We keep getting asked for a gripper by the schools, labs and small shops that buy our arm accessories from the catalogue. They want one electric two-finger gripper that adapts: pads square on a box or a milled block, and fingers that close round a bottle or a bar, with no finger changes. Opening is 85 mm, grip up to 235 N on each pad, payload 5 kg, also with the arm holding it on its side. Round parts from 50 to 75 mm should be wrapped, not just pinched. If the power drops, it must not let go. Full stroke in a second or less.

It bolts to our existing coupling (ISO 9409-1-50-4-M6 on the arm side). The coupling is 75 mm across and the gripper's base shouldn't overhang it. It has a recess for a 71 mm spigot, 3 mm deep, M5 threads at ±27 by ±16.6 mm for 35 mm screws, a 4 mm dowel 31 mm to one side of centre, and ten contact pads, two rows of five at 2.54 mm, centred 17 mm in front of centre. Those give you 24 V at 1 A peak, so 24 W, and RS-485. Keep it under 1 kg, under 180 mm tall from the coupling, and inside 200 mm of width whatever the fingers are doing. It's for indoor use, IP40.

We'd plan on 1,500 a year. To list it around €3,000 I need parts and assembly under about €850. We have mills, lathes, sheet metal equipment, printers and an assembly bench, and the usual outside suppliers for castings, mouldings, extrusions, gears, springs, heat treatment, coating and circuit boards.

## Design

**What the grip asks**

Five kilos weigh 49 N. Two pads at 235 N with a friction of 0.3 hold 2 × 235 × 0.3 = 141 N, which leaves room for the arm's acceleration. So the grip force, not the payload, sizes the drive.

Jaws on rails would stay square but never wrap. A second motor in each finger would wrap, but it costs money and mass and puts wires in moving joints. I choose a linkage with one driven crank per finger. Each finger is a loop of housing, crank, outer link, phalanx and inner link. A stop between crank and outer link makes those two act as one rigid arm, nearly parallel to the inner link, so the pad travels without turning. A small spring keeps the stop shut. Work that presses on the inner link opens the stop, and the tip curls in.

The inner link is 57.15 mm long and swings from 49.4° to 95.3°, which gives 2 × 57.15 × (cos 49.4° − cos 95.3°) = 85 mm. A 45 mm link would need less torque but a 63° swing instead of 46°, and longer gear sectors. The worst torque comes with the link upright: 235 N × 0.057 m = 13.4 N m at each crank.

Height on the pad decides between pinch and wrap. The lines of the inner and outer links cross about 25 mm above the inner link's upper pivot with the jaws open, and about 18 mm above it when shut. Contact above the crossing holds the stop shut; contact below it curls the finger. The pad runs from 6.5 to 44 mm above that pivot, so wide boxes belong in its upper half.

**One worm between two fingers**

The fingers must mirror each other, and hold without power. Two motors would need synchronising and a brake or a locking worm each, and the cost aim rules that out. One motor and a self-locking worm do both jobs. A level shaft with a worm under each crank fails on room: a sector of 25.2 mm radius hanging there would swing out to 30.6 + 25.2 × sin 56° = 51 mm, past the body's half-width of 42.6 mm. So I stand one worm upright on the centre line, with a sector on each crank's tail. Both tails move down together and the fingers close in mirror.

The sectors are parts of a 60-tooth wheel, module 0.8, pitch radius 24 mm. The cranks sit 30.6 mm from the centre, so the worm's pitch diameter is 13.2 mm. With one start the lead angle is 3.5° and the worm locks from a friction of 0.057 up; I expect 0.08 to 0.12 in grease. Two starts would need 0.114 and could slip. The worm's two sides differ by half a pitch, so one sector has eleven teeth and the other ten.

A 12:60 spur stage makes the ratio 300:1. The motor is a bought frameless one, 40 mm across, with 0.043 N m/A. At 7.5 A it gives 0.32 N m. With 31% efficiency at a friction of 0.12, that is 0.32 × 300 × 0.31 = 29.8 N m for both cranks. Take 7% off for the bushes and each pad gets about 240 N. Each gripper's current limit is then set to 235 N on a load cell.

Both sectors push the worm the same way, upwards: 29 N m / 0.024 m = 1.2 kN. A double-row angular contact bearing rated 1.4 kN static takes it, held between a shoulder and a circlip. The lower bearing floats.

**Housing and fingers**

The housing splits on its middle plane, so cutters reach the gear room and the cranks drop in. Half-bores would put the worm's bearings across the seam, so two blocks on the back half reach 9.8 mm over the split and hold both seats as whole bores. The body is 23 mm thick and the base 75 mm. Both halves are milled from 6061. Die casting would need two large tools and still the same bores machined, which I don't expect 1,500 a year to repay.

For the fingers, the worst place to load a pad is its top edge. There 235 N acts 50 mm above the outer phalanx pin, against a 17 mm lever to the inner link, which pulls with about 680 N. The crank's outer joint sees about 0.95 kN; over two 4 × 4 mm bushes that is 30 MPa. Dry flanged plastic bushes carry this, as their kind is usually rated for about 80 MPa, need no grease and cost less than needle bearings, and their flanges serve as thrust washers. Cranks, outer links and phalanges are milled from 7075, inner links and fingertips from 6061. The finger pins are stainless 420, tempered and ground; the crank axles are bought 6 mm dowels.

The fingertip sits on one M4 screw and two dowels, so it swaps quickly. A top-edge load asks 235 × 37.5 / 5.7 = 1.55 kN of that screw before the joint opens, so it must be tightened properly. The silicone pads are moulded onto the tips. Each pad leans in by 0.8°, more than the bushes' play splays it, so the tips meet first.

The worm and spur gears are case-hardened 16MnCr5 and the sectors phosphor bronze, which runs well on hardened steel. I polish the worm's flanks instead of grinding the thread, again for cost.

**Wires, assembly and service**

No wire enters a finger. The motor's three phase leads and its Hall cable end in plugs snapped into the motor cup, and the board's sockets find them as the bottom cover closes. The board sits on that cover, with the spring contacts under it. The Hall sensors also count position, from a zero on the open stops.

The cranks go into the back half, then the front half closes over them. With both cranks on their open stops, the worm is screwed up from below, which times the sectors. Its 14.8 mm thread passes the 15 mm lower bore. The top bearing, its screw and the circlip follow from above, then motor, cover and palm plate. The fingers go on last, one piece at a time, with pins from outside.

**Against the brief**

The model doesn't yet have the three changes that are due before release below: it still lacks the higher pivots for the pads, the slower closing and the means to turn the worm back by hand.

- Opening: met, 85 mm between the tips with the cranks on their open stops.
- Grip: to be tested. On paper it is about 240 N at a friction of 0.12, only 2% over the target, so worse grease would miss 235 N. A higher spur ratio would widen that margin, and has to be worked out. If one finger takes the whole drive, as against a fixed part, it and its sector see twice the normal load. At the pad's top edge the tip's screw would then need 3.1 kN, so that joint and the finger's pins must be worked out for this case.
- Payload of 5 kg: met on paper with its centre between the pads; on its side, 49 N on one pad adds only 2.8 N m to its crank.
- Square pads: met to within the 0.8° of lean, which the bushes' play and the silicone take up, for contact above the crossing point; missed below it. Holes are drawn for an M3 screw that locks each finger parallel, but it would stop the wrap. Whether the crossing can come lower has to be worked out along with the higher pivots.
- Wrapping 50 to 75 mm: partly missed. I estimate that the tips curl round parts up to about 60 mm; thicker ones lie between palm and pads, with little curl. To be tested. Before release the pads' pivots must sit higher above the palm, so that thick parts press nearer to them and curl the tips further. How much higher has to be worked out on the linkage; longer inner links would cost grip.
- Holding without power: met on paper, to be tested under vibration. A caught hand is held just as firmly, and freeing it without power is missed: before release the worm must be made to turn back by hand from outside. The key's way in, which a hand caught over the palm must not block, and its torque have to be worked out, within IP40.
- Stroke: met for opening, to be tested for closing. Opening by 46° at 100°/s takes about half a second. That speed needs 22.5 V at the motor; one second needs only about 10 V. A hard part hit at 100°/s would see more than the set force, and so could a finger caught against it. So the controller must limit closing to 50°/s (the model still has 100), which takes 46 / 50 = 0.92 s and leaves a quarter of the energy; the hit may still pass the set force. Starting and braking have only 0.08 s, so that stroke has to be timed and the force of the hit measured. If the hit is too hard, closing must be slower still, and the buyer asked about the one second.
- 1 A peak: to be tested. I estimate that it needs a winding of 0.29 ohm or less, which the motor's maker has yet to confirm.
- Mass: 900 g budgeted, to be weighed.
- Height: met, under 163 mm at the highest point of the stroke; that leaves 17 mm for raising the pads' pivots.
- Width: met, 152 mm on the open stops and 175 mm with the open fingers pushed back.
- Coupling: met; the spigot, screws, dowel and contacts follow it, and the 75 mm base doesn't overhang. The board's RS-485 circuit still has to be laid out.
- IP40: to be tested. The crank hubs run 0.4 mm from the housing, but there are no seals.
- Cost: not costed; parts and assembly at 1,500 a year must be added up against €850 before release. One motor, plastic bushes, a polished worm and no casting tools serve it.

design.py (build123d, millimetres) builds the pieces and their assembly, and ends with product, the parts list, where each made piece names the folder of its shop programs. Its other words: bodies: what moves as one, the first standing still; joins: how the copies of a body hold; joints: a tree, each at 0 in the pose drawn; flexible: thin and springy; stops: copies that meet at the end of a range; loops: pins that close a linkage; couples: gears, screws, belts and cables; springs: their two ends; cables: drawn only; order: each copy with the way it comes from, and how far; show: about six seconds of the product at work; stands: false if it is held, hung or bolted down; mounted: what a wall, door or bench holds; yearly: how many are made in a year; spec: the ratings, loads, sizes and flows of such a product; lead: screwed in along its way; drives: what moves each axis; tools: tool points with their payload. Part 1 of 2:

FILE: design.py
"""Two-finger adaptive gripper, 85 mm opening, drawn fully open.

A brushless motor in the base turns an upright worm through one spur stage. The worm drives a sector on each crank.
Each finger is a five-bar loop: housing (A, E), crank (A, B), outer link (B, C), phalanx (C, D), inner link (D, E).
Finger pieces are drawn flat: X and Y in the finger's plane, Z along its pins.
"""

import functools
import math

from build123d import *


def polar(length, angle):
    return Vector(length * math.cos(math.radians(angle)), length * math.sin(math.radians(angle)))


def heading(way):
    return math.degrees(math.atan2(way.Y, way.X))


def elbow(start, first, end, second):
    """Where two bars from start and end meet, to the right of the line between them."""
    span = (end - start).length
    return start + polar(first, heading(end - start) - math.degrees(math.acos((first**2 + span**2 - second**2) / (2 * first * span))))


# Fits
PRESS, LIGHT_PRESS = 0.03, 0.02  # reamed under a pin, and under a dowel of 3 mm or less
SHAFT_PRESS = 0.006  # m5 in a ball bearing
SLIP = 0.02  # reamed or bored over a pin or an outer ring that is pushed in by hand
PLAY = 0.05  # running and locating fits
SIDE_PLAY = 0.1  # beside each bush's flange
END_GAP = 0.2  # between ends that must not bear
LEAD_IN, FORK_LEAD_IN = 0.3, 0.6
PITCH = {2: 0.4, 2.5: 0.45, 3: 0.5, 4: 0.7}
CLEARANCE = {2: 2.2, 2.5: 2.7, 3: 3.4, 4: 4.5, 5: 5.5}
SINK_D = 5.6  # head of a countersunk M2.5

# Linkage of the right finger: sideways from the centre plane, up from the mounting face
OPENING, PAD_OFFSET = 85, 7.4  # the pad's face lies this far inside D
LONG_BAR, SHORT_BAR, SHORT_SLOPE = 57.15, 19.05, -20
CRANK_L, OUTER_L = 31.75, 47.5
WRAP_BACK = 17  # the inner link gives way by this angle before the curl stop meets
TOE_IN = 0.8  # on the parallel stop each pad leans in further than the bushes' play splays it, so the tips meet first
OPEN_STOP = -1  # here both cranks' tails meet the housing
E = Vector(12.7, 61.4)
INNER_ANGLE = math.degrees(math.acos((OPENING / 2 + PAD_OFFSET - E.X) / LONG_BAR))
STROKE = math.degrees(math.acos((PAD_OFFSET - E.X) / LONG_BAR)) - INNER_ANGLE
A = E + polar(SHORT_BAR, SHORT_SLOPE)
D = E + polar(LONG_BAR, INNER_ANGLE)
EYE = polar(SHORT_BAR, SHORT_SLOPE)  # C on the phalanx
C = D + polar(SHORT_BAR, SHORT_SLOPE + TOE_IN)
B = elbow(A, CRANK_L, C, OUTER_L)
OUTER_ANGLE = heading(C - B)
D_WRAPPED = E + polar(LONG_BAR, INNER_ANGLE - WRAP_BACK)
C_WRAPPED = elbow(B, OUTER_L, D_WRAPPED, SHORT_BAR)
B_OPENS = OUTER_ANGLE - heading(C_WRAPPED - B)
CURL = heading(C_WRAPPED - D_WRAPPED) - heading(C - D) + B_OPENS  # of the phalanx on the outer link
GRASP = 41  # the crank's angle at which curled fingertips all but meet
B_GRASP = A + polar(CRANK_L, heading(B - A) + GRASP)
D_CURLED = elbow(B_GRASP, (D_WRAPPED - B).length, E, LONG_BAR)
WRAP = B_OPENS + GRASP - heading(D_CURLED - B_GRASP) + heading(D_WRAPPED - B)  # how far B opens there, on the curl stop

# Housing, outside
BASE_D, BASE_TOP, SPIGOT_D, SPIGOT_H = 75, 36.5, 71, 3
BODY_HALF, BODY_TOP, BULGE_R, BLEND_R = 11.5, 90.3, 12, 6
CROWN_X, WAIST_Z, SEAM = 13.4, 42, 0.25
PALM_W, PALM_DEPTH, PALM_T, VEE_W, VEE_DEEP, VEE_R = 30, 20, 3.8, 15, 1.8, 4
PALM_Z = BODY_TOP - PALM_T
PALM_SCREWS = [(x, y) for y in (-5.5, 5.5) for x in (-11, 11)]
PALM_SINK_D, PALM_SINK = 6, 1.9
MOUNT_HOLES = [(x, y) for y in (-16.6, 16.6) for x in (-27, 27)]  # M5 x 35 into the ISO 9409-1-50-4-M6 coupling
MOUNT_SINK_D, MOUNT_SEAT_Z = 9.5, 29  # 10 across would break through the shoulder
INDEX_AT, INDEX_D = (-31, 0), 4  # for the coupling's dowel
CASE_SCREWS = [(side * x, z) for x, z in ((31.7, 38), (19, 80)) for side in (-1, 1)]
CASE_SINK_D, CASE_SEAT_Y, CASE_THREAD = 8, 7.2, 7.9
LAMP_Z, LAMP_D = 6.4, 3
LAMP_HEAD, LAMP_HOLE_D, LAMP_SINK_D = 1, 2.5, 3.1

# Housing, inside
CASE_DOWELS, DOWEL_D, DOWEL_HOLE = [(-26, 72.5), (26, 72.5)], 3, 5.5
ROOM_HALF, ROOM_CORNER, HUB_GAP = 4.5, 2.6, 0.4
RIM_ROOM_HALF, RIM_ROOM_R, SECTOR_ROOM_R, OVERRUN = 5.5, 16.5, 25.6, 3  # for the sectors' rims, and degrees to spare when the jaws are shut
SLOT_TOP = (29.5, 80)  # the crank's slot runs out through the flank towards here
CHANNEL_HALF, CHANNEL_Z = 8, (42.2, 71)
FLANGE_ROOM_D, AXLE_BORE_Y, STUB_BORE_Y = 12.6, 10.3, 7.2
BAY_FRONT_R, BAY_CORNER, BAY_TOP, PILOT_TOP = 33.5, 8, 28, 30
GEAR_ROOM_R, PINION_ROOM_R, GEAR_ROOM_TOP = 13.2, 4.5, 34.7
# Two blocks of the back half reach over into the front half, so that both of the worm's seats are whole bores in one piece
BLOCK_H, BLOCKS = 9.8, ((21, GEAR_ROOM_TOP, CHANNEL_Z[0]), (28, CHANNEL_Z[1], BODY_TOP))  # height over the split face; width, from and to
COVER_SCREWS = [(x, y) for y in (-7, 7) for x in (-31, 31)]
ARM_Y = -16.5  # the row of the motor cup's screws and both plugs
CUP_SCREWS = [(-4.5, ARM_Y), (4.5, ARM_Y)]
PALM_THREAD, COVER_THREAD, CUP_THREAD = 7, 6, 5.3

# Bushes (bore, outside, length, flange, flange thickness, grams) and bearings (bore, outside, width, inner ring)
BUSH_6, BUSH_5, BUSH_4 = (6, 8, 6, 12, 1, 0.28), (5, 7, 5, 11, 1, 0.22), (4, 5.5, 4, 9.5, 0.75, 0.12)
SHORT_BUSH_5 = (5, 7, 4, 11, 1, 0.19)
BEARING_30_6, BEARING_696, BEARING_694 = (6, 17, 9, 9.2), (6, 15, 5, 8.9), (4, 11, 4, 6)
# The lower bearing floats. The upper one takes the grip's 1.2 kN of thrust, between a shoulder and a circlip DIN 472 17 x 1
TOP_BEARING_Z, LOW_BEARING_Z = 73, CHANNEL_Z[0] - BEARING_696[2]
CLIP_T, CLIP_WIDTH, CLIP_LUG, CLIP_HOLE, CLIP_GAP, CLIP_GROOVE_D, CLIP_GROOVE_W = 1, 2.1, 3.9, 1.7, 4.4, 17.8, 1.1
CLIP_Z = TOP_BEARING_Z + BEARING_30_6[2] + PLAY
CLIP_GROOVE_Z = CLIP_Z + CLIP_T - CLIP_GROOVE_W

# Worm and throated sectors, 60 to 1
# Worm, sectors and spur gears run in lithium grease NLGI 2 without solid lubricant, 3 g: friction 0.08 to 0.12.
# The lead angle is 3.5 degrees, so the worm locks from a friction of 0.057 up.
# Two teeth of each sector carry. At 235 N their flanks bear 330 MPa and their roots 42 MPa of shear; 90, still under the bronze's endurance, if one finger takes the whole drive.
PRESSURE_ANGLE = 20
WORM_MODULE, WORM_PITCH_D, WORM_L, WORM_BACKLASH, WHOLE_TEETH = 0.8, 13.2, 14, 0.06, 60
WORM_LEAD = math.pi * WORM_MODULE
WORM_D, WORM_ROOT_D = WORM_PITCH_D + 2 * WORM_MODULE, WORM_PITCH_D - 2.5 * WORM_MODULE
LEAD_ANGLE = math.degrees(math.atan(WORM_MODULE / WORM_PITCH_D))
JOURNAL_D, NECK_D, WORM_FOOT_Z, WORM_END_THREAD = BEARING_696[0] + SHAFT_PRESS, 7.8, 30.4, 7
WORM_TOP_Z = TOP_BEARING_Z + BEARING_30_6[2] - END_GAP
WORM_Z = (A.Y - WORM_L / 2, A.Y + WORM_L / 2)
GROOVE_Z = A.Y  # a groove's middle on the +X side, and so a crest's on the -X side
GROOVE_FLOOR = WORM_LEAD / 2 + WORM_BACKLASH - (WORM_PITCH_D - WORM_ROOT_D) * math.tan(math.radians(PRESSURE_ANGLE))
TOOTH_ANGLE, SECTOR_PITCH_R = 360 / WHOLE_TEETH, WORM_MODULE * WHOLE_TEETH / 2
WORM_CENTRES = SECTOR_PITCH_R + WORM_PITCH_D / 2
SECTOR_R, THROAT_R, SECTOR_FACE, SECTOR_BACKLASH = SECTOR_PITCH_R + 1.5 * WORM_MODULE, WORM_PITCH_D / 2 - WORM_MODULE, 10, 0.06
RIGHT_TEETH, LEFT_TEETH = 11, 10  # a tooth on the middle line, or a gap, for the worm's two sides; each sector fits either way up
SECTOR_ANGLE = 180 - 4 * TOOTH_ANGLE  # the way that the crank's tail points
TANG_T, TANG_START, TAIL_L, TAIL_DOWELS = 4, 10.4, 17.5, [(14, -5.2), (14, 5.2)]
TAIL_ANGLE, TAIL_R = 37, 19  # its flanks stand out past the sector's ends, and the upper one is the open stop
FORK_FLOOR, TANG_END = TANG_START - END_GAP, TAIL_L + END_GAP
SWING = (SECTOR_ANGLE + OPEN_STOP - TAIL_ANGLE, SECTOR_ANGLE + STROKE + TAIL_ANGLE + OVERRUN)

# Spur stage, 60 to 12
SPUR_MODULE, PINION_TEETH, WHEEL_TEETH, SPUR_SHIFT, SPUR_BACKLASH = 0.4, 12, 60, 0.3, 0.04
WHEEL_FACE, WHEEL_HUB_D, ROOT_R, CROSS_PIN_D, CROSS_PIN_L, CROSS_PIN_Z = 3.5, 8.8, 0.6, 2, 10, 35.4
MOTOR_Y = SPUR_MODULE * (PINION_TEETH + WHEEL_TEETH) / 2

# Frameless motor 40 x 12 and its cup
STATOR_D, STACK_L, WINDING_H, GAP_D, AIR_GAP, ROTOR_BORE, STATOR_RIM, SLOTS, POLES = 40, 12, 3, 25.5, 0.4, 17, 1.5, 12, 14
ROTOR_OVERHANG, MOTOR_TURN, LEAD_D, LEAD_STUB = 2, -10, 1.2, 1.6
LEAD_ANGLES = (165, 195, 225)
COIL_R = (STATOR_D / 2 - STATOR_RIM + GAP_D / 2 + 1.3) / 2
STACK_Z, CUP_D, CUP_ROOM_D, CUP_BOSS_D = 12.4, 42, 38.4, 13.2
EAR_R, EAR_T, EAR_SINK_D, DECK_Z, DECK_T, DECK_HALF = 4, 3.5, 6, 15, 1.6, 20.4  # the cup's arm, and the deck on it that holds the plugs
# Both outer rings slide in the cup. A wave washer on its lip preloads them against the housing
LIP_T, LIP_D, CUP_BOSS_Z, SPACER_D = 0.8, 8, 14.2, 5.6
WAVE_D, WAVE_BORE, WAVE_T, WAVE_H = 10.6, 8.4, 0.15, 0.6  # at its working height; 1 when it is free
MOTOR_BEARING_Z = (CUP_BOSS_Z + LIP_T + WAVE_H, PILOT_TOP - BEARING_694[2])
SHAFT_D, SHAFT_FOOT_Z, PINION_TOP_Z, SHAFT_FLAT, SHAFT_FLAT_L = BEARING_694[0] + SHAFT_PRESS, 7, 34.1, 0.4, 3.2
HUB_ROOM_D, HUB_FLANGE_D, HUB_FLANGE_T, HUB_BOSS_D, HUB_NOSE_D, SET_SCREW_Z = 14, 19, 0.5, 9.4, 5.6, 8.55
ROTOR_Z = STACK_Z - ROTOR_OVERHANG
PINION_Z = MOTOR_BEARING_Z[1] + BEARING_694[2]
HUB_TOP_Z, HUB_FLOOR_Z, HUB_NOSE_Z = ROTOR_Z + STACK_L + 2 * ROTOR_OVERHANG, CUP_BOSS_Z - 0.6, MOTOR_BEARING_Z[0]
SPACER_L = MOTOR_BEARING_Z[1] - MOTOR_BEARING_Z[0] - BEARING_694[2]

# Crank
CRANK_T, HUB_R, CRANK_END_R, AXLE_L = 8, 10, 5.3, 20
ARM_TOP, ARM_UNDER, ARM_KNEE, CRANK_BLEND = 4.7, -3.7, 17.9, 3
LUG_X, LUG_Y, STOP_Y = 14.5, 2.8, -1.5  # the parallel stop, in the outer link's directions
LOCK_AT, LOCK_D, LOCK_SINK = (4.6, 9.6), 5.6, 3.2  # for an M3 screw that locks the finger on its parallel stop; none is fitted

# Outer link: X from B to C, Y inward
LINK_HALF, EDGE_R = 13.5, 1
OUTER_BACK, OUTER_CORNER_R, OUTER_HEAD_R, NOSE_R = -7.6, 6, 5.5, 5.7
WAIST_Y, WAIST_X = 3, (16.2, 36.5)
WEB_Y, WEB_X, RIB_X, STOP_X, POCKET_R = -6, (-3, 50.4), (24.5, 29), 9.5, 3.1
LEDGE_Y, LEDGE_END = -5, 42.2  # the web is thicker under the curl stop, each side of the spring's leg
CRANK_POCKET = CRANK_T + 2 * (BUSH_4[4] + SIDE_PLAY)

# Inner link: X from E to D, Y towards the work
INNER_W, FORK_HALF, RAMP_X, RAMP_R, FORK_DEPTH = 12, 17.5, (35.5, 40.5), 3, 30
FORK_GAP = 2 * (BODY_HALF + BUSH_5[4] + SIDE_PLAY)
BRIDGE_X = (37.2, 48)  # where the bridge ends on the outer and on the gripping side
BRIDGE_ANGLE = heading(Vector(BRIDGE_X[1] - BRIDGE_X[0], INNER_W))
SIDE_HOLES, SIDE_HOLE_D = (18.6, 27.3), 2.8
STUB_SINK_D = 4.2  # each stub axle is pressed through its cheek; its screw's head seats in both, which sets its depth
STUB_END = FORK_HALF - (SINK_D - STUB_SINK_D) / 2
STUB_L = STUB_END - STUB_BORE_Y - END_GAP

# Phalanx and fingertip, about D
PHALANX_T, PHALANX_R, SEAT_Y, SEAT_BACK, NECK_R = 14, 5.5, 6.5, 12.1, 5.2
PHALANX_POCKET = PHALANX_T + 2 * (SHORT_BUSH_5[4] + SIDE_PLAY)
HEEL_R, HEEL_REACH, HEEL_ROOT = 1, 8, 3.6  # the curl stop: a flat that lands on the outer link's ledge with 8 N m
SPRING_SLOT_W, SPRING_SLOT_X, SPRING_SLOT_R, SPRING_WINDOW_X, SPRING_WINDOW_R = 8, 9.3, 2.6, 13.4, 1.6
TIP_SCREW_X, TIP_SINK_D, TIP_SEAT, TIP_THREAD = 6.4, 8, 4, 9.1
TIP_DOWELS, TIP_DOWEL_D, TIP_DOWEL_HOLE = [(9.8, -4.6), (9.8, 4.6)], 2.5, 3.5
PAD_W, PAD_L, PAD_T, PAD_R, BLADE_T = 22, 37.5, 1.5, 3, 4.8
HOLDER_FRONT_Y, HOLDER_BACK_Y, HOLDER_R, HOLDER_BLEND = 21.5, 14.2, 3, 2
BLADE_X = PAD_T - PAD_OFFSET
PIN_D, PIN_L, CRANK_PIN_D, PIN_THREAD, PIN_SINK_D, PIN_EDGE = 5, 27.4, 4, 7.6, 3.2, 0.15
CRANK_PIN_L = 2 * LINK_HALF - (SINK_D - PIN_SINK_D)  # both screw heads seat in its ends, so they can't draw the cheeks in

# Finger spring on pin C, 0.44 N mm a degree: 22 N mm with the jaws shut, over twice what the finger's weight asks, 42 open, and 62 on the curl stop.
# That is 930 MPa, under half the wire's strength; it is stress-relieved after coiling
WIRE_D, COIL_D, COIL_PITCH, COILS, SPRING_PRELOAD = 0.9, 10, 0.93, 7, 96
SHORT_LEG, LONG_LEG, SLEEVE_D = 6.5, 12, 8.2
SLEEVE_L = SPRING_SLOT_W - END_GAP
LEG_SPLAY = math.degrees(math.asin((-WEB_Y - WIRE_D / 2) / math.hypot(LONG_LEG, COIL_D / 2)) - math.atan2(COIL_D / 2, LONG_LEG))
LEG_ANGLE = OUTER_ANGLE - TOE_IN - 180 + LEG_SPLAY
COIL_ANGLE = 360 * COILS - LEG_ANGLE
COIL_H = COIL_PITCH * COIL_ANGLE / 360
SPRING_ROOF = EYE.Y + (COIL_D + WIRE_D) / 2
SPRING_START = Vector(-SHORT_LEG, COIL_D / 2, -COIL_H / 2)
SPRING_END = polar(COIL_D / 2, LEG_ANGLE + 90) + polar(LONG_LEG, LEG_ANGLE) + Vector(0, 0, COIL_H / 2)

# Bottom cover, board and plugs
COVER_FLOOR, RIM_W, BOSS_D, BOARD_Z, BOARD_T, BOARD_INSET = 1.5, 1.3, 5, 4.2, 1.2, 1.7
BOARD_TOP = BOARD_Z + BOARD_T
BOARD_SCREWS = [(-11, -24.5), (11, -24.5), (0, 27.5)]
CONTACTS_AT, CONTACT_PITCH, CONTACT_BLOCK, WINDOW = (0, -17), 2.54, (13, 5.4, 2.5), (14, 6.4, 1.6)
PHASE_SOCKET_AT, PHASE_SOCKET, PHASE_PITCH, PHASE_PIN_D = (13.5, ARM_Y), (8.4, 4, 7), 2.5, 1.2
PHASE_PINS = [(PHASE_SOCKET_AT[0] + k * PHASE_PITCH, PHASE_SOCKET_AT[1]) for k in (-1, 0, 1)]
HALL_SOCKET_AT, HALL_SOCKET = (-13.8, ARM_Y), (9.5, 4.2, 4.1)
PLUGS = ((PHASE_SOCKET_AT, PHASE_SOCKET), (HALL_SOCKET_AT, HALL_SOCKET))
PLUG_FLOAT, PLUG_CORNER, PLUG_LEAD_IN, PLUG_BARB, PLUG_TOP = 0.25, 0.6, 0.4, 0.7, 18.4  # they float in the deck, and the sockets find them as the cover closes

UP = (Align.CENTER, Align.CENTER, Align.MIN)
DOWN = (Align.CENTER, Align.CENTER, Align.MAX)


# Sketches and features that several pieces use

def wrap(*nodes):
    """An outline, anticlockwise through (point, radius): round a circle there, or for a negative radius a corner there that is rounded."""
    points, radii = [Vector(p) for p, _ in nodes], [max(r, 0) for _, r in nodes]
    runs = []
    for k in range(len(nodes)):
        p, q, r, s = points[k - 1], points[k], radii[k - 1], radii[k]
        out = heading(q - p) - math.degrees(math.acos((r - s) / (q - p).length))
        runs.append([p + polar(r, out), q + polar(s, out), out + 90])
    for k, (_, r) in enumerate(nodes):
        before, after = runs[k], runs[(k + 1) % len(nodes)]
        if r < 0:
            cut = -r * abs(math.tan(math.radians(after[2] - before[2]) / 2))
            before[1], after[0] = before[1] - polar(cut, before[2]), after[0] + polar(cut, after[2])
    with BuildSketch(mode=Mode.PRIVATE) as outline:
        with BuildLine():
            for k, (start, end, way) in enumerate(runs):
                Line(start, end)
                if nodes[k][1]:
                    TangentArc(end, runs[(k + 1) % len(nodes)][0], tangent=polar(1, way))
        make_face()
    return outline.sketch


def corners_near(sketch, points):
    return [sketch.vertices().sort_by_distance(tuple(Vector(p)))[0] for p in points]


def bore(d, depth):
    """A hole with a lead-in, down from the current locations."""
    CounterSinkHole(d / 2, d / 2 + LEAD_IN, depth, 90)


def drilled_depth(size, depth):
    return depth + 2 * PITCH[size]


def tapped(size, depth):
    """A blind thread and its core hole, down from the current locations."""
    Cylinder(size / 2, depth, align=DOWN, mode=Mode.SUBTRACT)
    Cylinder((size - PITCH[size]) / 2, drilled_depth(size, depth), align=DOWN, mode=Mode.SUBTRACT)


def faces_at(x, y, half):
    """The same spot on both faces of a flat piece, each looking out."""
    return Pos(x, y, half), Pos(x, y, -half) * Rot(180, 0, 0)


def fork_mouth(plane, start, end, width, corner):
    """The lead-in of a fork or pocket that opens on this plane."""
    with BuildSketch(plane) as mouth:
        with Locations(((start + end) / 2, 0)):
            RectangleRounded(end - start + 2 * FORK_LEAD_IN, width + 2 * FORK_LEAD_IN, corner + FORK_LEAD_IN)
    extrude(mouth.sketch, amount=FORK_LEAD_IN, taper=45, mode=Mode.SUBTRACT)


def turned(steps):
    """Half the section of a round piece, from (diameter, z) corners."""
    with BuildSketch(Plane.XZ, mode=Mode.PRIVATE) as section:
        Polygon(*[(d / 2, z) for d, z in steps], align=None)
    return section.sketch


def gear_outline(module, teeth, shift, backlash, turn=0.0):
    """Involute teeth with one centred on the angle turn."""
    pitch_r, angle = module * teeth / 2, math.radians(PRESSURE_ANGLE)
    base_r, tip_r, root_r = pitch_r * math.cos(angle), pitch_r + module * (1 + shift), pitch_r - module * (1.25 - shift)
    involute = lambda a: math.tan(a) - a
    at_base = (module * (math.pi / 2 + 2 * shift * math.tan(angle)) - backlash) / (2 * pitch_r) + involute(angle)
    half = lambda r: math.degrees(at_base - involute(math.acos(min(base_r / r, 1))))
    flank, step = (root_r, (root_r + tip_r) / 2, tip_r), 360 / teeth
    with BuildSketch(mode=Mode.PRIVATE) as outline:
        with BuildLine():
            for middle in [turn + k * step for k in range(teeth)]:
                for side in (-1, 1):
                    ThreePointArc(*[polar(r, middle + side * half(r)) for r in flank])
                ThreePointArc(*[polar(tip_r, middle + side * half(tip_r)) for side in (-1, 0, 1)])
                ThreePointArc(polar(root_r, middle + half(root_r)), polar(root_r, middle + step / 2), polar(root_r, middle + step - half(root_r)))
        make_face()
    return outline.sketch


# Housing

def housing_outline():
    """Half the front view, from the centre line out."""
    return wrap(((0, SPIGOT_H), 0), ((BASE_D / 2, SPIGOT_H), 0), ((BASE_D / 2, WAIST_Z), -BULGE_R), (A, BULGE_R),
                ((CROWN_X, BODY_TOP - BULGE_R), BULGE_R), ((0, BODY_TOP), 0))


@functools.cache
def housing_skin():
    """The front half's outside: the round base flows over a shoulder into the flat body."""
    with BuildPart() as skin:
        with BuildSketch(Plane.XZ):
            add(housing_outline())
        revolve(axis=Axis.Z, revolution_arc=-180)
        with BuildSketch(Plane.YZ):
            add(wrap(((-BASE_D, BASE_TOP), 0), ((-BODY_HALF, BASE_TOP), -BLEND_R), ((-BODY_HALF, 2 * BODY_TOP), 0), ((-BASE_D, 2 * BODY_TOP), 0)))
        extrude(amount=BASE_D, both=True, mode=Mode.SUBTRACT)
        flat = [f for f in skin.faces() if f.bounding_box().min.Z > BASE_TOP - 0.01 and f.bounding_box().max.Y < 0.01 - BODY_HALF]
        fillet([e for f in flat for e in f.edges() if sum(e in g.edges() for g in flat) == 1], BLEND_R)
    return skin.part


@functools.cache
def gear_room():
    """Room for the sectors' swing and the crank hubs, with the slots that the cranks leave by."""
    (high, low), reach = SWING, HUB_R + HUB_GAP
    with BuildSketch(mode=Mode.PRIVATE) as room:
        with BuildLine():
            swing = CenterArc(A, SECTOR_ROOM_R, high, low - high)
            Polyline(swing @ 0, A, swing @ 1)
        make_face()
        with Locations(A):
            Circle(reach)
        Polygon((A.X, A.Y - reach), (BASE_D, A.Y - reach), (BASE_D, SLOT_TOP[1]), SLOT_TOP, A + Vector(3, 0), align=None)
        Polygon((0, CHANNEL_Z[0]), (E.X, CHANNEL_Z[0]), (E.X, CHANNEL_Z[1]), (0, CHANNEL_Z[1]), align=None)
        fillet(corners_near(room, [A + polar(r, a) for r in (SECTOR_ROOM_R, reach) for a in (low, high)]), ROOM_CORNER)
        mirror(about=Plane.YZ)
    return room.sketch


def rim_room():
    """The sectors' rims are wider than the cranks."""
    high, low = SWING
    with BuildSketch(mode=Mode.PRIVATE) as room:
        with BuildLine():
            outer, inner = [CenterArc(A, r, high, low - high) for r in (SECTOR_ROOM_R, RIM_ROOM_R)]
            for end in (0, 1):
                Line(outer @ end, inner @ end)
        make_face()
        fillet(room.vertices(), ROOM_CORNER)
        mirror(about=Plane.YZ)
    return room.sketch


def bearing_blocks(gap=0.0):
    """The back half's blocks, or with a gap their pockets in the front half."""
    with BuildSketch(mode=Mode.PRIVATE) as blocks:
        for width, low, high in BLOCKS:
            with Locations((0, (low + high) / 2)):
                RectangleRounded(width + 2 * gap, high - low + 2 * gap, ROOM_CORNER)
        if not gap:
            add(gear_room(), mode=Mode.SUBTRACT)
    return blocks.sketch


def worm_channel():
    with BuildSketch(mode=Mode.PRIVATE) as channel:
        with Locations((0, sum(CHANNEL_Z) / 2)):
            RectangleRounded(2 * CHANNEL_HALF, CHANNEL_Z[1] - CHANNEL_Z[0], ROOM_CORNER)
    return channel.sketch


def bay_outline(inset=0.0):
    """The room in the base for motor and board, seen from above."""
    half = (CUP_D + PLAY) / 2 - inset
    with BuildSketch(mode=Mode.PRIVATE) as bay:
        with BuildLine():
            front_y = -math.sqrt((BAY_FRONT_R - inset) ** 2 - half**2)
            ThreePointArc((half, MOTOR_Y), (0, MOTOR_Y + half), (-half, MOTOR_Y))
            ThreePointArc((-half, front_y), (0, inset - BAY_FRONT_R), (half, front_y))
            for x in (-half, half):
                Line((x, MOTOR_Y), (x, front_y))
        make_face()
        fillet(corners_near(bay, [(-half, front_y), (half, front_y)]), BAY_CORNER - inset)
    return bay.sketch


def spur_room():
    with BuildSketch(mode=Mode.PRIVATE) as room:
        Circle(GEAR_ROOM_R)
        SlotCenterPoint((0, MOTOR_Y / 2), (0, MOTOR_Y), 2 * PINION_ROOM_R)
    return room.sketch


def pilot_d(side):
    """The back half alone centres the motor cup."""
    return CUP_D + (PLAY if side > 0 else 2 * END_GAP)


@functools.cache
def housing_half(side):
    """What both halves have; side is -1 for the front and 1 for the back."""
    seam = Plane(origin=(0, 0, 0), x_dir=(side, 0, 0), z_dir=(0, -side, 0))  # looks at the other half
    outside = Plane(origin=(0, side * BODY_HALF, 0), x_dir=(-side, 0, 0), z_dir=(0, side, 0))
    with BuildPart() as half:
        add(housing_skin(), rotation=(0, 0, 90 + 90 * side))
        chamfer([e for e in half.edges() if abs(e.center().Y) < 0.01 and e.center().Z > SPIGOT_H + 1], SEAM)
        with BuildSketch(seam):
            add(bearing_blocks(0 if side > 0 else END_GAP))
        if side > 0:
            extrude(amount=BLOCK_H)
        else:
            extrude(amount=-BLOCK_H - END_GAP, mode=Mode.SUBTRACT)
        with Locations((0, 0, PALM_Z)):
            Box(PALM_W + 2 * PLAY, BASE_D, 2 * PALM_T, align=UP, mode=Mode.SUBTRACT)
        for room, depth in ((gear_room(), ROOM_HALF), (rim_room(), RIM_ROOM_HALF), (worm_channel(), CHANNEL_HALF)):
            with BuildSketch(seam):
                add(room)
            extrude(amount=-depth, mode=Mode.SUBTRACT)
        flange_y = CRANK_T / 2 + SIDE_PLAY + BUSH_6[4]
        with Locations(seam.offset(-flange_y)), Locations((-A.X, A.Y), (A.X, A.Y)):
            Cylinder(FLANGE_ROOM_D / 2, flange_y, align=UP, mode=Mode.SUBTRACT)
            bore(BUSH_6[1], AXLE_BORE_Y - flange_y)
        with Locations(outside), Locations((-E.X, E.Y), (E.X, E.Y)):
            bore(BUSH_5[1], BODY_HALF - STUB_BORE_Y)
        with Locations(seam), Locations(*CASE_DOWELS):
            bore(DOWEL_D - side * LIGHT_PRESS, DOWEL_HOLE)
        # Motor bay, spur gears' room and the cup's pilot
        for room, top in ((bay_outline(), BAY_TOP), (spur_room(), GEAR_ROOM_TOP)):
            extrude(room, amount=top, dir=(0, 0, 1), mode=Mode.SUBTRACT)
        with Locations((0, MOTOR_Y, BAY_TOP)):
            Cylinder(pilot_d(side) / 2, PILOT_TOP - BAY_TOP, align=UP, mode=Mode.SUBTRACT)
        with Locations(*[(x, y, MOUNT_SEAT_Z) for x, y in MOUNT_HOLES if y * side > 0]):
            CounterBoreHole(CLEARANCE[5] / 2, MOUNT_SINK_D / 2, 0, MOUNT_SEAT_Z)
        with Locations(*[Pos(x, y, SPIGOT_H) * Rot(180, 0, 0) for x, y in COVER_SCREWS if y * side > 0]):
            tapped(2.5, COVER_THREAD)
    return half.part


def make_front_housing():
    with BuildPart() as front:
        add(housing_half(-1))
        with Locations(*[Pos(x, 0, z) * Rot(-90, 0, 0) for x, z in CASE_SCREWS]):
            tapped(4, CASE_THREAD)
        with Locations(*[Pos(x, y, BAY_TOP) * Rot(180, 0, 0) for x, y in CUP_SCREWS]):
            tapped(3, CUP_THREAD)
        with Locations(Pos(0, -BASE_D / 2, LAMP_Z) * Rot(90, 0, 0)):
            CounterBoreHole(LAMP_HOLE_D / 2, LAMP_SINK_D / 2, LAMP_HEAD, BAY_CORNER)
    return front.part


def make_back_housing():
    with BuildPart() as back:
        add(housing_half(1))
        with Locations(*[Pos(x, CASE_SEAT_Y, z) * Rot(-90, 0, 0) for x, z in CASE_SCREWS]):
            Cylinder(CASE_SINK_D / 2, BASE_D / 2, align=UP, mode=Mode.SUBTRACT)
            Hole(CLEARANCE[4] / 2, CASE_SEAT_Y)
        with Locations(Pos(0, 0, GEAR_ROOM_TOP) * Rot(180, 0, 0)):
            bore(BEARING_696[1] + SLIP, PALM_Z - GEAR_ROOM_TOP)
        with Locations((0, 0, PALM_Z)):
            bore(BEARING_30_6[1] + SLIP, PALM_Z - TOP_BEARING_Z)
        with Locations((0, 0, CLIP_GROOVE_Z)):
            Cylinder(CLIP_GROOVE_D / 2, CLIP_GROOVE_W, align=UP, mode=Mode.SUBTRACT)
        with Locations(*[(x, y, PALM_Z) for x, y in PALM_SCREWS]):
            tapped(3, PALM_THREAD)
    return back.part


def cover_pocket():
    """Inside the pilot rim, with a boss under each board screw."""
    with BuildSketch(mode=Mode.PRIVATE) as pocket:
        add(bay_outline(RIM_W))
        with Locations(*BOARD_SCREWS):
            Circle(BOSS_D / 2, mode=Mode.SUBTRACT)
    return pocket.sketch


def contact_window():
    with BuildSketch(mode=Mode.PRIVATE) as window:
        with Locations(CONTACTS_AT):
            RectangleRounded(*WINDOW)
    return window.sketch


def make_bottom_cover():
    with BuildPart() as cover:
        Cylinder(SPIGOT_D / 2, SPIGOT_H, align=UP)
        chamfer(cover.edges().group_by(Axis.Z)[0], LEAD_IN)
        extrude(bay_outline(PLAY), amount=BOARD_Z, dir=(0, 0, 1))
        chamfer(cover.edges().group_by(Axis.Z)[-1], LEAD_IN)
        with BuildSketch(Plane.XY.offset(COVER_FLOOR)):
            add(cover_pocket())
        extrude(amount=BOARD_Z, mode=Mode.SUBTRACT)
        extrude(contact_window(), amount=BOARD_Z, mode=Mode.SUBTRACT)
        for spots, d in ((MOUNT_HOLES, CLEARANCE[5]), (BOARD_SCREWS, 2), ([INDEX_AT], INDEX_D)):
            with Locations(*spots):
                Hole(d / 2)
        with Locations(*[Pos(x, y) * Rot(180, 0, 0) for x, y in COVER_SCREWS]):
            CounterSinkHole(CLEARANCE[2.5] / 2, SINK_D / 2, counter_sink_angle=90)
    return cover.part


def palm_outline():
    return wrap(((-PALM_W / 2, 0), 0), ((PALM_W / 2, 0), 0), ((PALM_W / 2, PALM_T), 0), ((VEE_W / 2, PALM_T), 0),
                ((0, PALM_T - VEE_DEEP), -VEE_R), ((-VEE_W / 2, PALM_T), 0), ((-PALM_W / 2, PALM_T), 0))


def make_palm_plate():
    with BuildPart() as palm:
        with BuildSketch(Plane.XZ):
            add(palm_outline())
        extrude(amount=PALM_DEPTH / 2, both=True)
        with Locations(*[(x, y, PALM_T) for x, y in PALM_SCREWS]):
            CounterBoreHole(CLEARANCE[3] / 2, PALM_SINK_D / 2, PALM_SINK)
    return palm.part


# Fingers

def on_outer_link(x, y):
    """A point of the outer link, on its stop, as seen from A."""
    return B - A + polar(x, OUTER_ANGLE) + polar(y, OUTER_ANGLE + 90)


def on_tail(x, y):
    return polar(x, SECTOR_ANGLE) + polar(y, SECTOR_ANGLE + 90)


def crank_outline():
    with BuildSketch(mode=Mode.PRIVATE) as outline:
        Circle(HUB_R)
        add(wrap(((0, ARM_UNDER), 0), (B - A, CRANK_END_R), (on_outer_link(STOP_X - 2, STOP_Y), -CRANK_BLEND), (on_outer_link(LUG_X, STOP_Y), -EDGE_R),
                 (on_outer_link(LUG_X, LUG_Y), -EDGE_R), ((ARM_KNEE, ARM_TOP), -2 * CRANK_BLEND), ((0, ARM_TOP), 0)))
        upper, lower = [polar(1, SECTOR_ANGLE + side * TAIL_ANGLE) for side in (-1, 1)]
        add(wrap(((0, 0), 0), (upper * TAIL_R, -EDGE_R), (on_tail(TAIL_L, -8), -EDGE_R), (on_tail(TAIL_L, 8), -EDGE_R), (lower * TAIL_R, -EDGE_R)))
        roots = [(HUB_R, ARM_TOP), (HUB_R, ARM_UNDER), upper * HUB_R, lower * HUB_R]
        fillet(corners_near(outline, roots), CRANK_BLEND)
    return outline.sketch


def make_crank():
    with BuildPart() as crank:
        extrude(crank_outline(), amount=CRANK_T / 2, both=True)
        with Locations(Pos(on_tail(FORK_FLOOR, 0)) * Rot(0, 0, SECTOR_ANGLE)):
            Box(TAIL_L, 3 * HUB_R, TANG_T + PLAY, align=(Align.MIN, Align.CENTER, Align.CENTER), mode=Mode.SUBTRACT)  # fork for the sector
        for spot, d in ((Vector(), BUSH_6[0] - PRESS), (B - A, BUSH_4[1]), *[(on_tail(*p), DOWEL_D - LIGHT_PRESS) for p in TAIL_DOWELS]):
            with Locations(*faces_at(spot.X, spot.Y, CRANK_T / 2)):
                bore(d, CRANK_T)
        with Locations(on_outer_link(*LOCK_AT)):
            Hole(1.5)  # M3
    return crank.part


def sector_blank(teeth):
    end = teeth * TOOTH_ANGLE / 2
    with BuildSketch(mode=Mode.PRIVATE) as blank:
        with BuildLine():
            rim = CenterArc((0, 0), SECTOR_R, -end, 2 * end)
            Polyline(rim @ 0, *[(TANG_START, TANG_START * math.tan(math.radians(a))) for a in (-end, end)], rim @ 1)
        make_face()
    return blank.sketch


def gap_angles(teeth):
    return [(k - teeth / 2) * TOOTH_ANGLE for k in range(teeth + 1)]


def worm_flank(z, side, count=5):
    """The flank that the worm's thread rolls out in a gap on the X axis, z off the middle of the face: points from the root outward."""
    pitch_r, slant, rise = WORM_PITCH_D / 2, math.tan(math.radians(PRESSURE_ANGLE)), WORM_LEAD / (2 * math.pi)
    deepest, shallowest = math.sqrt((WORM_D / 2 + WORM_MODULE / 2) ** 2 - z**2), WORM_CENTRES - SECTOR_R - 0.1
    points = []
    for reach in [deepest + (shallowest - deepest) * k / (count - 1) for k in range(count)]:  # from the worm's axis
        r = math.hypot(reach, z)
        thread = side * (WORM_LEAD / 4 + SECTOR_BACKLASH / 2 - (r - pitch_r) * slant) + rise * math.atan2(z, reach)
        contact = (reach - pitch_r) / (side * slant * reach / r + rise * z / r**2)  # where the thread's normal meets the pitch point
        points.append(Vector(WORM_CENTRES - reach, contact).rotate(Axis.Z, math.degrees((thread - contact) / SECTOR_PITCH_R)))
    return points


@functools.cache
def tooth_gap():
    with BuildPart() as gap:
        for z in [k * (SECTOR_FACE / 2 + END_GAP) / 4 for k in range(-4, 5)]:
            with BuildSketch(Plane.XY.offset(z)):
                with BuildLine():
                    lower, upper = [Spline(*worm_flank(z, side)) for side in (-1, 1)]
                    for end in (0, 1):
                        Line(lower @ end, upper @ end)
                make_face()
        loft()
    return gap.part


def worm_sector(teeth):
    """Part of a throated worm wheel: the teeth wrap the worm, and touch it along lines across the face."""
    with BuildPart() as sector:
        extrude(sector_blank(teeth), amount=SECTOR_FACE / 2, both=True)
        Torus(WORM_CENTRES, THROAT_R, mode=Mode.SUBTRACT, rotation=(0, 0, 180))
        with Locations(*[Rot(0, 0, angle) for angle in gap_angles(teeth)]):
            add(tooth_gap(), mode=Mode.SUBTRACT)
        with Locations(*faces_at(0, 0, TANG_T / 2)):
            Box(2 * TANG_END, 2 * SECTOR_R, SECTOR_FACE, align=UP, mode=Mode.SUBTRACT)  # leaves the tang
        with Locations(*TAIL_DOWELS):
            Hole((DOWEL_D - LIGHT_PRESS) / 2)
    return sector.part


def make_sector():
    return worm_sector(RIGHT_TEETH)


def make_left_sector():
    return worm_sector(LEFT_TEETH)


def outer_link_outline():
    y = OUTER_BACK + OUTER_CORNER_R
    return wrap(((0, y), OUTER_CORNER_R), ((OUTER_L - 0.2, y), OUTER_CORNER_R), ((OUTER_L, 0), OUTER_HEAD_R),
                ((WAIST_X[1], WAIST_Y), -12), ((WAIST_X[0], WAIST_Y), -5.5), (LOCK_AT, NOSE_R))


def outer_link_pockets():
    """From X, to X, width and floor of each pocket in the inner side: three for the crank, three for the phalanx, one for the spring's leg."""
    start, end = -20, OUTER_L + 20
    return [(start, RIB_X[0], CRANK_POCKET, STOP_Y), (start, STOP_X, CRANK_POCKET, WEB_Y), (start, WEB_X[0], CRANK_POCKET, OUTER_BACK - 0.3),
            (RIB_X[1], end, PHALANX_POCKET, LEDGE_Y), (LEDGE_END, end, PHALANX_POCKET, WEB_Y), (WEB_X[1], end, PHALANX_POCKET, OUTER_BACK - 0.3),
            (RIB_X[1], OUTER_L, SPRING_SLOT_W, WEB_Y)]


def outer_link_mouths():
    """The tops of the nose and the head, where the bushes' flanges come in, and the pocket's width there."""
    return [(LOCK_AT[0], LOCK_AT[1] + NOSE_R, CRANK_POCKET), (OUTER_L, OUTER_HEAD_R, PHALANX_POCKET)]


def make_outer_link():
    with BuildPart() as link:
        extrude(outer_link_outline(), amount=LINK_HALF, both=True)
        fillet(link.edges().group_by(Axis.Z)[0] + link.edges().group_by(Axis.Z)[-1], EDGE_R)
        for start, end, width, floor in outer_link_pockets():
            with BuildSketch(Plane.XZ.offset(-floor)):
                with Locations(((start + end) / 2, 0)):
                    RectangleRounded(end - start, width, POCKET_R)
            extrude(amount=-2 * LINK_HALF, mode=Mode.SUBTRACT)
        for x, y, width in outer_link_mouths():
            fork_mouth(Plane.XZ.offset(-y), x - NOSE_R, x + 2 * NOSE_R, width, POCKET_R)
        with Locations(*faces_at(0, 0, LINK_HALF)):
            CounterSinkHole((CRANK_PIN_D + SLIP) / 2, SINK_D / 2, counter_sink_angle=90)
        with Locations(*faces_at(OUTER_L, 0, LINK_HALF)):
            bore(PIN_D - PRESS, LINK_HALF)
        with Locations(*faces_at(*LOCK_AT, LINK_HALF)):
            bore(LOCK_D, LOCK_SINK)
            Hole(CLEARANCE[3] / 2, LINK_HALF)
    return link.part


def inner_link_outline():
    return wrap(((0, 0), INNER_W / 2), ((LONG_BAR, 0), INNER_W / 2))


@functools.cache
def inner_link_skin():
    start, end = -INNER_W, LONG_BAR + INNER_W
    side = [((start, -FORK_HALF), 0), ((RAMP_X[0], -FORK_HALF), -RAMP_R), ((RAMP_X[1], -LINK_HALF), -RAMP_R), ((end, -LINK_HALF), 0)]
    with BuildPart() as skin:
        with BuildSketch(Plane.XZ):
            add(wrap(*side, *[((x, -z), r) for (x, z), r in reversed(side)]))
        extrude(amount=INNER_W, both=True)
        extrude(inner_link_outline(), amount=2 * FORK_HALF, both=True, mode=Mode.INTERSECT)
        cheeks = [f for f in skin.faces() if abs(f.normal_at().Z) > 0.5]
        fillet([e for f in cheeks for e in f.edges() if sum(e in g.edges() for g in cheeks) == 1], EDGE_R)
    return skin.part


def make_inner_link():
    bridge = Plane(origin=(sum(BRIDGE_X) / 2, 0, 0), x_dir=polar(1, BRIDGE_ANGLE - 90), z_dir=polar(1, BRIDGE_ANGLE))
    with BuildPart() as link:
        add(inner_link_skin())
        with BuildSketch(Plane.XZ):  # the fork that straddles the housing
            RectangleRounded(2 * FORK_DEPTH, FORK_GAP, ROOM_CORNER)
        with BuildSketch(bridge):  # the slot for the phalanx
            RectangleRounded(FORK_DEPTH, PHALANX_POCKET, POCKET_R, align=(Align.MIN, Align.CENTER))
        extrude(amount=LONG_BAR, both=True, mode=Mode.SUBTRACT)
        fork_mouth(Plane.XZ.offset(-INNER_W / 2), -FORK_DEPTH, FORK_DEPTH, FORK_GAP, ROOM_CORNER)
        summit = Vector(LONG_BAR, 0) + polar(INNER_W / 2, BRIDGE_ANGLE)
        fork_mouth(Plane(origin=summit, x_dir=bridge.x_dir, z_dir=-bridge.z_dir), -INNER_W, INNER_W, PHALANX_POCKET, POCKET_R)
        with Locations(*faces_at(0, 0, FORK_HALF)):
            CounterSinkHole((PIN_D - PRESS) / 2, SINK_D / 2, counter_sink_angle=90)
        with Locations(*faces_at(LONG_BAR, 0, LINK_HALF)):
            bore(PIN_D - PRESS, LINK_HALF)
        with Locations(*[face for x in SIDE_HOLES for face in faces_at(x, 0, FORK_HALF)]):
            bore(SIDE_HOLE_D, FORK_HALF)
    return link.part


def phalanx_outline():
    eye, web = EYE, OUTER_ANGLE - TOE_IN - 90 - CURL  # the way to the outer link's web at full curl
    heel = eye + polar(-LEDGE_Y - HEEL_R, web) + polar(HEEL_REACH, web - 90)
    instep = eye + polar(-LEDGE_Y, web) + polar(HEEL_ROOT, web - 90)
    under = eye + polar(PHALANX_R, SHORT_SLOPE - 90) + polar(-HEEL_ROOT, SHORT_SLOPE)
    neck = (SEAT_BACK, PHALANX_R / math.cos(math.radians(SHORT_SLOPE)) + SEAT_BACK * math.tan(math.radians(SHORT_SLOPE)))
    return wrap(((0, 0), PHALANX_R), (under, -2.6), (heel, HEEL_R), (instep, -2.6), (eye, PHALANX_R), (neck, -NECK_R), ((SEAT_BACK, SEAT_Y), 0), ((-PHALANX_R, SEAT_Y), 0))


def make_phalanx():
    seat = Plane(origin=(0, SEAT_Y, 0), x_dir=(1, 0, 0), z_dir=(0, 1, 0))
    with BuildPart() as phalanx:
        extrude(phalanx_outline(), amount=PHALANX_T / 2, both=True)
        chamfer(phalanx.edges().group_by(Axis.Z)[0] + phalanx.edges().group_by(Axis.Z)[-1], LEAD_IN)
        for spot in (Vector(), EYE):
            with Locations(*faces_at(spot.X, spot.Y, PHALANX_T / 2)):
                bore(SHORT_BUSH_5[1], PHALANX_T)
        for start, corner, roof in ((SPRING_SLOT_X, SPRING_SLOT_R, SPRING_ROOF), (SPRING_WINDOW_X, SPRING_WINDOW_R, SEAT_Y)):  # the spring's slot and its window
            with BuildSketch(Plane.XZ.offset(-roof)):
                with Locations((start, 0)):
                    RectangleRounded(SHORT_BAR, SPRING_SLOT_W, corner, align=(Align.MIN, Align.CENTER))
            extrude(amount=2 * SHORT_BAR, mode=Mode.SUBTRACT)
        with Locations(seat):
            with Locations((TIP_SCREW_X, 0)):
                tapped(4, TIP_THREAD)
            with Locations(*TIP_DOWELS):
                Hole((TIP_DOWEL_D - LIGHT_PRESS) / 2, TIP_DOWEL_HOLE)
    return phalanx.part


def pad_outline():
    """Seen along X: up the finger and across it."""
    return wrap(((SEAT_Y, -PAD_W / 2), 0), ((SEAT_Y + PAD_L, -PAD_W / 2), -PAD_R), ((SEAT_Y + PAD_L, PAD_W / 2), -PAD_R), ((SEAT_Y, PAD_W / 2), 0))


@functools.cache
def fingertip_skin():
    back = BLADE_X + BLADE_T
    with BuildPart() as skin:
        with BuildSketch():
            add(wrap(((back, SEAT_Y), 0), ((SEAT_BACK, SEAT_Y), 0), ((SEAT_BACK, HOLDER_BACK_Y), -HOLDER_R), ((back, HOLDER_FRONT_Y), 0)))
        extrude(amount=PHALANX_T / 2, both=True)
        fillet([e for e in skin.edges() if abs(e.center().Z) > 1 and e.center().X > back + 1 and e.center().Y > SEAT_Y + 1], EDGE_R)
        with BuildSketch(Plane.YZ.offset(BLADE_X)):
            add(pad_outline())
        extrude(amount=BLADE_T)
        on_back = lambda: [e for e in skin.edges() if abs(e.center().X - back) < 0.01 and e.center().Y > SEAT_Y + 1]
        is_root = lambda e: abs(e.center().Z) < PAD_W / 2 - 1 and e.center().Y < PAD_L
        fillet([e for e in on_back() if is_root(e)], HOLDER_BLEND)
        fillet([e for e in on_back() if not is_root(e)], EDGE_R)
    return skin.part


def make_fingertip():
    seat = Plane(origin=(0, SEAT_Y, 0), x_dir=(1, 0, 0), z_dir=(0, 1, 0))
    with BuildPart() as tip:
        add(fingertip_skin())
        with Locations(seat):
            with Locations((TIP_SCREW_X, 0, TIP_SEAT)):
                Cylinder(TIP_SINK_D / 2, PAD_L, align=UP, mode=Mode.SUBTRACT)
                Hole(CLEARANCE[4] / 2, TIP_SEAT)
            with Locations(*TIP_DOWELS):
                Hole((TIP_DOWEL_D + SLIP) / 2, TIP_DOWEL_HOLE)
    return tip.part


def make_pad():
    with BuildPart() as pad:
        with BuildSketch(Plane.YZ.offset(-PAD_OFFSET)):
            add(pad_outline())
        extrude(amount=PAD_T)
    return pad.part


def make_link_pin():
    with BuildPart() as pin:
        Cylinder(PIN_D / 2, PIN_L)
        chamfer(pin.edges().filter_by(GeomType.CIRCLE), LEAD_IN)
    return pin.part


def make_crank_pin():
    with BuildPart() as pin:
        Cylinder(CRANK_PIN_D / 2, CRANK_PIN_L)
        chamfer(pin.edges().filter_by(GeomType.CIRCLE), PIN_EDGE)
        with Locations(*faces_at(0, 0, CRANK_PIN_L / 2)):
            tapped(2.5, PIN_THREAD)
            CounterSinkHole(2.5 / 2, PIN_SINK_D / 2, PIN_THREAD, 90)
    return pin.part

def make_stub_axle():
    """The outer end is the origin; the journal points down. The thread also takes a puller."""
    with BuildPart() as stub:
        Cylinder(PIN_D / 2, STUB_L, align=DOWN)
        chamfer(stub.edges().group_by(Axis.Z)[-1], PIN_EDGE)
        chamfer(stub.edges().group_by(Axis.Z)[0], LEAD_IN)
        CounterSinkHole(2.5 / 2, STUB_SINK_D / 2, counter_sink_angle=90)
    return stub.part


def make_finger_spring():
    """About C. The short leg lifts the phalanx, the long one bears on the outer link's web."""
    with BuildPart() as spring:
        with BuildLine() as wire:
            coil = Helix(COIL_PITCH, COIL_H, COIL_D / 2, center=(0, 0, -COIL_H / 2), lefthand=True, mode=Mode.PRIVATE).rotate(Axis.Z, 90)
            add(coil)
        with BuildSketch(Plane(coil @ 0, z_dir=coil % 0)):
            Circle(WIRE_D / 2)
        sweep(path=wire.line, is_frenet=True)
        for root, tip in ((coil @ 0, SPRING_START), (coil @ 1, SPRING_END)):
            with BuildSketch(Plane(tip, z_dir=root - tip)):
                Circle(WIRE_D / 2 - 0.005)
            extrude(amount=(root - tip).length + 0.05)
    return spring.part


def make_spring_sleeve():
    with BuildPart() as sleeve:
        Cylinder(SLEEVE_D / 2, SLEEVE_L)
        chamfer(sleeve.edges().filter_by(GeomType.CIRCLE), LEAD_IN)
        Hole(PIN_D / 2 + PLAY)
    return sleeve.part


# Drive, drawn at its height in the housing

def worm_steps():
    """Diameter and height of each corner of the turned shaft, from the foot up."""
    low, ease = LOW_BEARING_Z + BEARING_696[2], (WORM_D - NECK_D) / 2 * math.tan(math.radians(30))
    return [(JOURNAL_D - 2 * LEAD_IN, WORM_FOOT_Z), (JOURNAL_D, WORM_FOOT_Z + LEAD_IN), (JOURNAL_D, low), (NECK_D, low),
            (NECK_D, WORM_Z[0] - ease), (WORM_D, WORM_Z[0]), (WORM_D, WORM_Z[1]), (NECK_D, WORM_Z[1] + ease),
            (NECK_D, TOP_BEARING_Z), (JOURNAL_D, TOP_BEARING_Z), (JOURNAL_D, WORM_TOP_Z - LEAD_IN), (JOURNAL_D - 2 * LEAD_IN, WORM_TOP_Z)]


def make_worm_shaft():
    # The flanks are polished to Ra 0.2 after hardening, in place of thread grinding
    depth = (WORM_D - WORM_ROOT_D) / 2 + 0.1
    mouth = GROOVE_FLOOR + 2 * depth * math.tan(math.radians(PRESSURE_ANGLE))
    with BuildPart() as groove:
        with BuildLine():
            Helix(WORM_LEAD, WORM_LEAD, WORM_PITCH_D / 2)
        with BuildSketch(Plane.XZ):
            Polygon((WORM_ROOT_D / 2, -GROOVE_FLOOR / 2), (WORM_ROOT_D / 2 + depth, -mouth / 2), (WORM_ROOT_D / 2 + depth, mouth / 2), (WORM_ROOT_D / 2, GROOVE_FLOOR / 2), align=None)
        sweep(is_frenet=True)
    with BuildPart() as shaft:
        revolve(turned([(0, WORM_FOOT_Z), *worm_steps(), (0, WORM_TOP_Z)]).rotate(Axis.Z, 45), Axis.Z)
        for k in range(-4, 4):
            add(groove.part.moved(Pos(0, 0, GROOVE_Z + k * WORM_LEAD)), mode=Mode.SUBTRACT)
        with Locations((0, 0, WORM_TOP_Z)):
            tapped(4, WORM_END_THREAD)
        with Locations(Pos(0, 0, CROSS_PIN_Z) * Rot(0, 90, 0)):
            Hole(CROSS_PIN_D / 2)
    return shaft.part


def make_spur_wheel():
    with BuildPart() as wheel:
        with BuildSketch(Plane.XY.offset(WORM_FOOT_Z)):
            add(gear_outline(SPUR_MODULE, WHEEL_TEETH, -SPUR_SHIFT, SPUR_BACKLASH, 180 / WHEEL_TEETH))
        extrude(amount=WHEEL_FACE)
        with Locations((0, 0, WORM_FOOT_Z)):
            Cylinder(WHEEL_HUB_D / 2, LOW_BEARING_Z - WORM_FOOT_Z, align=UP)
        fillet(wheel.edges().filter_by(lambda e: e.is_closed).sort_by(Axis.Z)[0], ROOT_R)
        with Locations((0, 0, LOW_BEARING_Z)):
            bore(BEARING_696[0] + SLIP, LOW_BEARING_Z)
        with Locations(Pos(0, 0, CROSS_PIN_Z) * Rot(0, 90, 0)):
            Hole(CROSS_PIN_D / 2)
    return wheel.part


def make_pinion_shaft():
    with BuildPart() as shaft:
        with Locations((0, 0, SHAFT_FOOT_Z)):
            Cylinder(SHAFT_D / 2, PINION_Z - SHAFT_FOOT_Z, align=UP)
        chamfer(shaft.edges().group_by(Axis.Z)[0], LEAD_IN)
        with BuildSketch(Plane.XY.offset(PINION_Z)):
            add(gear_outline(SPUR_MODULE, PINION_TEETH, SPUR_SHIFT, SPUR_BACKLASH))
        extrude(amount=PINION_TOP_Z - PINION_Z)
        with Locations((SHAFT_D / 2 - SHAFT_FLAT, 0, SHAFT_FOOT_Z)):
            Box(SHAFT_D, SHAFT_D, 2 * SHAFT_FLAT_L, align=(Align.MIN, Align.CENTER, Align.CENTER), mode=Mode.SUBTRACT)  # for the set screw
    return shaft.part


def hub_steps():
    """The rotor hub's outside, from the foot up."""
    seat = ROTOR_BORE - PLAY
    return [(HUB_BOSS_D, SHAFT_FOOT_Z - 0.3), (HUB_BOSS_D, ROTOR_Z - HUB_FLANGE_T), (HUB_FLANGE_D, ROTOR_Z - HUB_FLANGE_T), (HUB_FLANGE_D, ROTOR_Z),
            (seat, ROTOR_Z), (seat, HUB_TOP_Z - LEAD_IN), (seat - 2 * LEAD_IN, HUB_TOP_Z)]


def make_rotor_hub():
    hole = BEARING_694[0] + SLIP
    with BuildPart() as hub:
        revolve(turned([(hole, hub_steps()[0][1]), *hub_steps(), (HUB_ROOM_D, HUB_TOP_Z), (HUB_ROOM_D, HUB_FLOOR_Z),
                        (HUB_NOSE_D, HUB_FLOOR_Z), (HUB_NOSE_D, HUB_NOSE_Z), (hole, HUB_NOSE_Z)]), Axis.Z)
        with Locations(Pos(0, 0, SET_SCREW_Z) * Rot(0, 90, 0)):
            Cylinder(2.5 / 2, HUB_BOSS_D, align=UP, mode=Mode.SUBTRACT)
    return hub.part


@functools.cache
def cup_outline(deck):
    """The cup with its arm for the two screws, about the motor's axis; deck: with the wings that hold the plugs."""
    half, y = CUP_SCREWS[1][0] + EAR_R, ARM_Y - MOTOR_Y
    root = -math.sqrt((CUP_D / 2) ** 2 - half**2)
    with BuildSketch(mode=Mode.PRIVATE) as outline:
        Circle(CUP_D / 2)
        with Locations((0, y - EAR_R)):
            RectangleRounded(2 * half, -y, EAR_R - 1, align=(Align.CENTER, Align.MIN))
        if deck:
            with Locations((0, y)):
                RectangleRounded(2 * DECK_HALF, 2 * EAR_R, EDGE_R)
        fillet(corners_near(outline, [(x, at) for x in (-half, half) for at in (root, y + EAR_R)[:1 + deck]]), ROOM_CORNER)
    return outline.sketch


def plug_windows():
    with BuildSketch(mode=Mode.PRIVATE) as windows:
        for (x, y), size in PLUGS:
            with Locations((x, y - MOTOR_Y)):
                RectangleRounded(size[0] + 2 * PLUG_FLOAT, size[1] + 2 * PLUG_FLOAT, PLUG_CORNER + PLUG_FLOAT)
    return windows.sketch


def make_motor_cup():
    seat = STATOR_D + PLAY
    with BuildPart() as cup:
        with Locations((0, 0, STACK_Z)):
            Cylinder(CUP_D / 2, PILOT_TOP - STACK_Z, align=UP)
        chamfer(cup.edges().group_by(Axis.Z)[-1], LEAD_IN)
        for deck, top in ((False, BAY_TOP), (True, DECK_Z + DECK_T)):
            with BuildSketch(Plane.XY.offset(DECK_Z)):
                add(cup_outline(deck))
                add(plug_windows(), mode=Mode.SUBTRACT)
            extrude(amount=top - DECK_Z)
        revolve(turned([(0, PILOT_TOP), (LIP_D, PILOT_TOP), (LIP_D, CUP_BOSS_Z), (CUP_BOSS_D, CUP_BOSS_Z), (CUP_BOSS_D, BAY_TOP), (CUP_ROOM_D, BAY_TOP),
                        (CUP_ROOM_D, STACK_Z + STACK_L), (seat, STACK_Z + STACK_L), (seat, STACK_Z + LEAD_IN), (seat + 2 * LEAD_IN, STACK_Z), (0, STACK_Z)]), Axis.Z, mode=Mode.SUBTRACT)
        with Locations((0, 0, PILOT_TOP)):
            bore(BEARING_694[1] + SLIP, PILOT_TOP - CUP_BOSS_Z - LIP_T)
        with Locations(*[Pos(x, y - MOTOR_Y, DECK_Z) * Rot(180, 0, 0) for x, y in CUP_SCREWS]):
            CounterBoreHole(CLEARANCE[3] / 2, EAR_SINK_D / 2, BAY_TOP - EAR_T - DECK_Z)
    return cup.part


def make_bearing_spacer():
    """Between the inner rings."""
    with BuildPart() as spacer:
        Cylinder(SPACER_D / 2, SPACER_L, align=UP)
        Hole(BEARING_694[0] / 2 + PLAY)
    return spacer.part


def make_control_board():
    with BuildPart() as board:
        extrude(bay_outline(BOARD_INSET), amount=BOARD_T, dir=(0, 0, 1))
        for spots, d in ((BOARD_SCREWS, CLEARANCE[2]), (PHASE_PINS, PHASE_PIN_D)):
            with Locations(*spots):
                Hole(d / 2)
    return board.part


# Bought pieces

def make_stator_stack():
    with BuildPart() as stack:
        Cylinder(STATOR_D / 2, STACK_L, align=UP)
        Hole(GAP_D / 2)
        with PolarLocations(GAP_D / 2, SLOTS):
            Box(2.4, 1.2, STACK_L, align=UP, mode=Mode.SUBTRACT)  # slot mouths between the teeth
    return stack.part


def make_stator_windings():
    outer, inner = STATOR_D / 2 - STATOR_RIM, GAP_D / 2 + 1.3
    with BuildPart() as windings:
        with Locations((0, 0, -WINDING_H), (0, 0, STACK_L)):
            Cylinder(outer, WINDING_H, align=UP)
        Hole(inner)
        ends = windings.edges().filter_by(GeomType.CIRCLE).group_by(Axis.Z)
        chamfer(ends[0] + ends[-1], WINDING_H * 0.3)
        with Locations((0, 0, -WINDING_H), (0, 0, STACK_L + WINDING_H)), PolarLocations(COIL_R, SLOTS):
            Box(outer - inner + 2, 0.8, WINDING_H * 1.5, mode=Mode.SUBTRACT)  # between the coils
    return windings.part
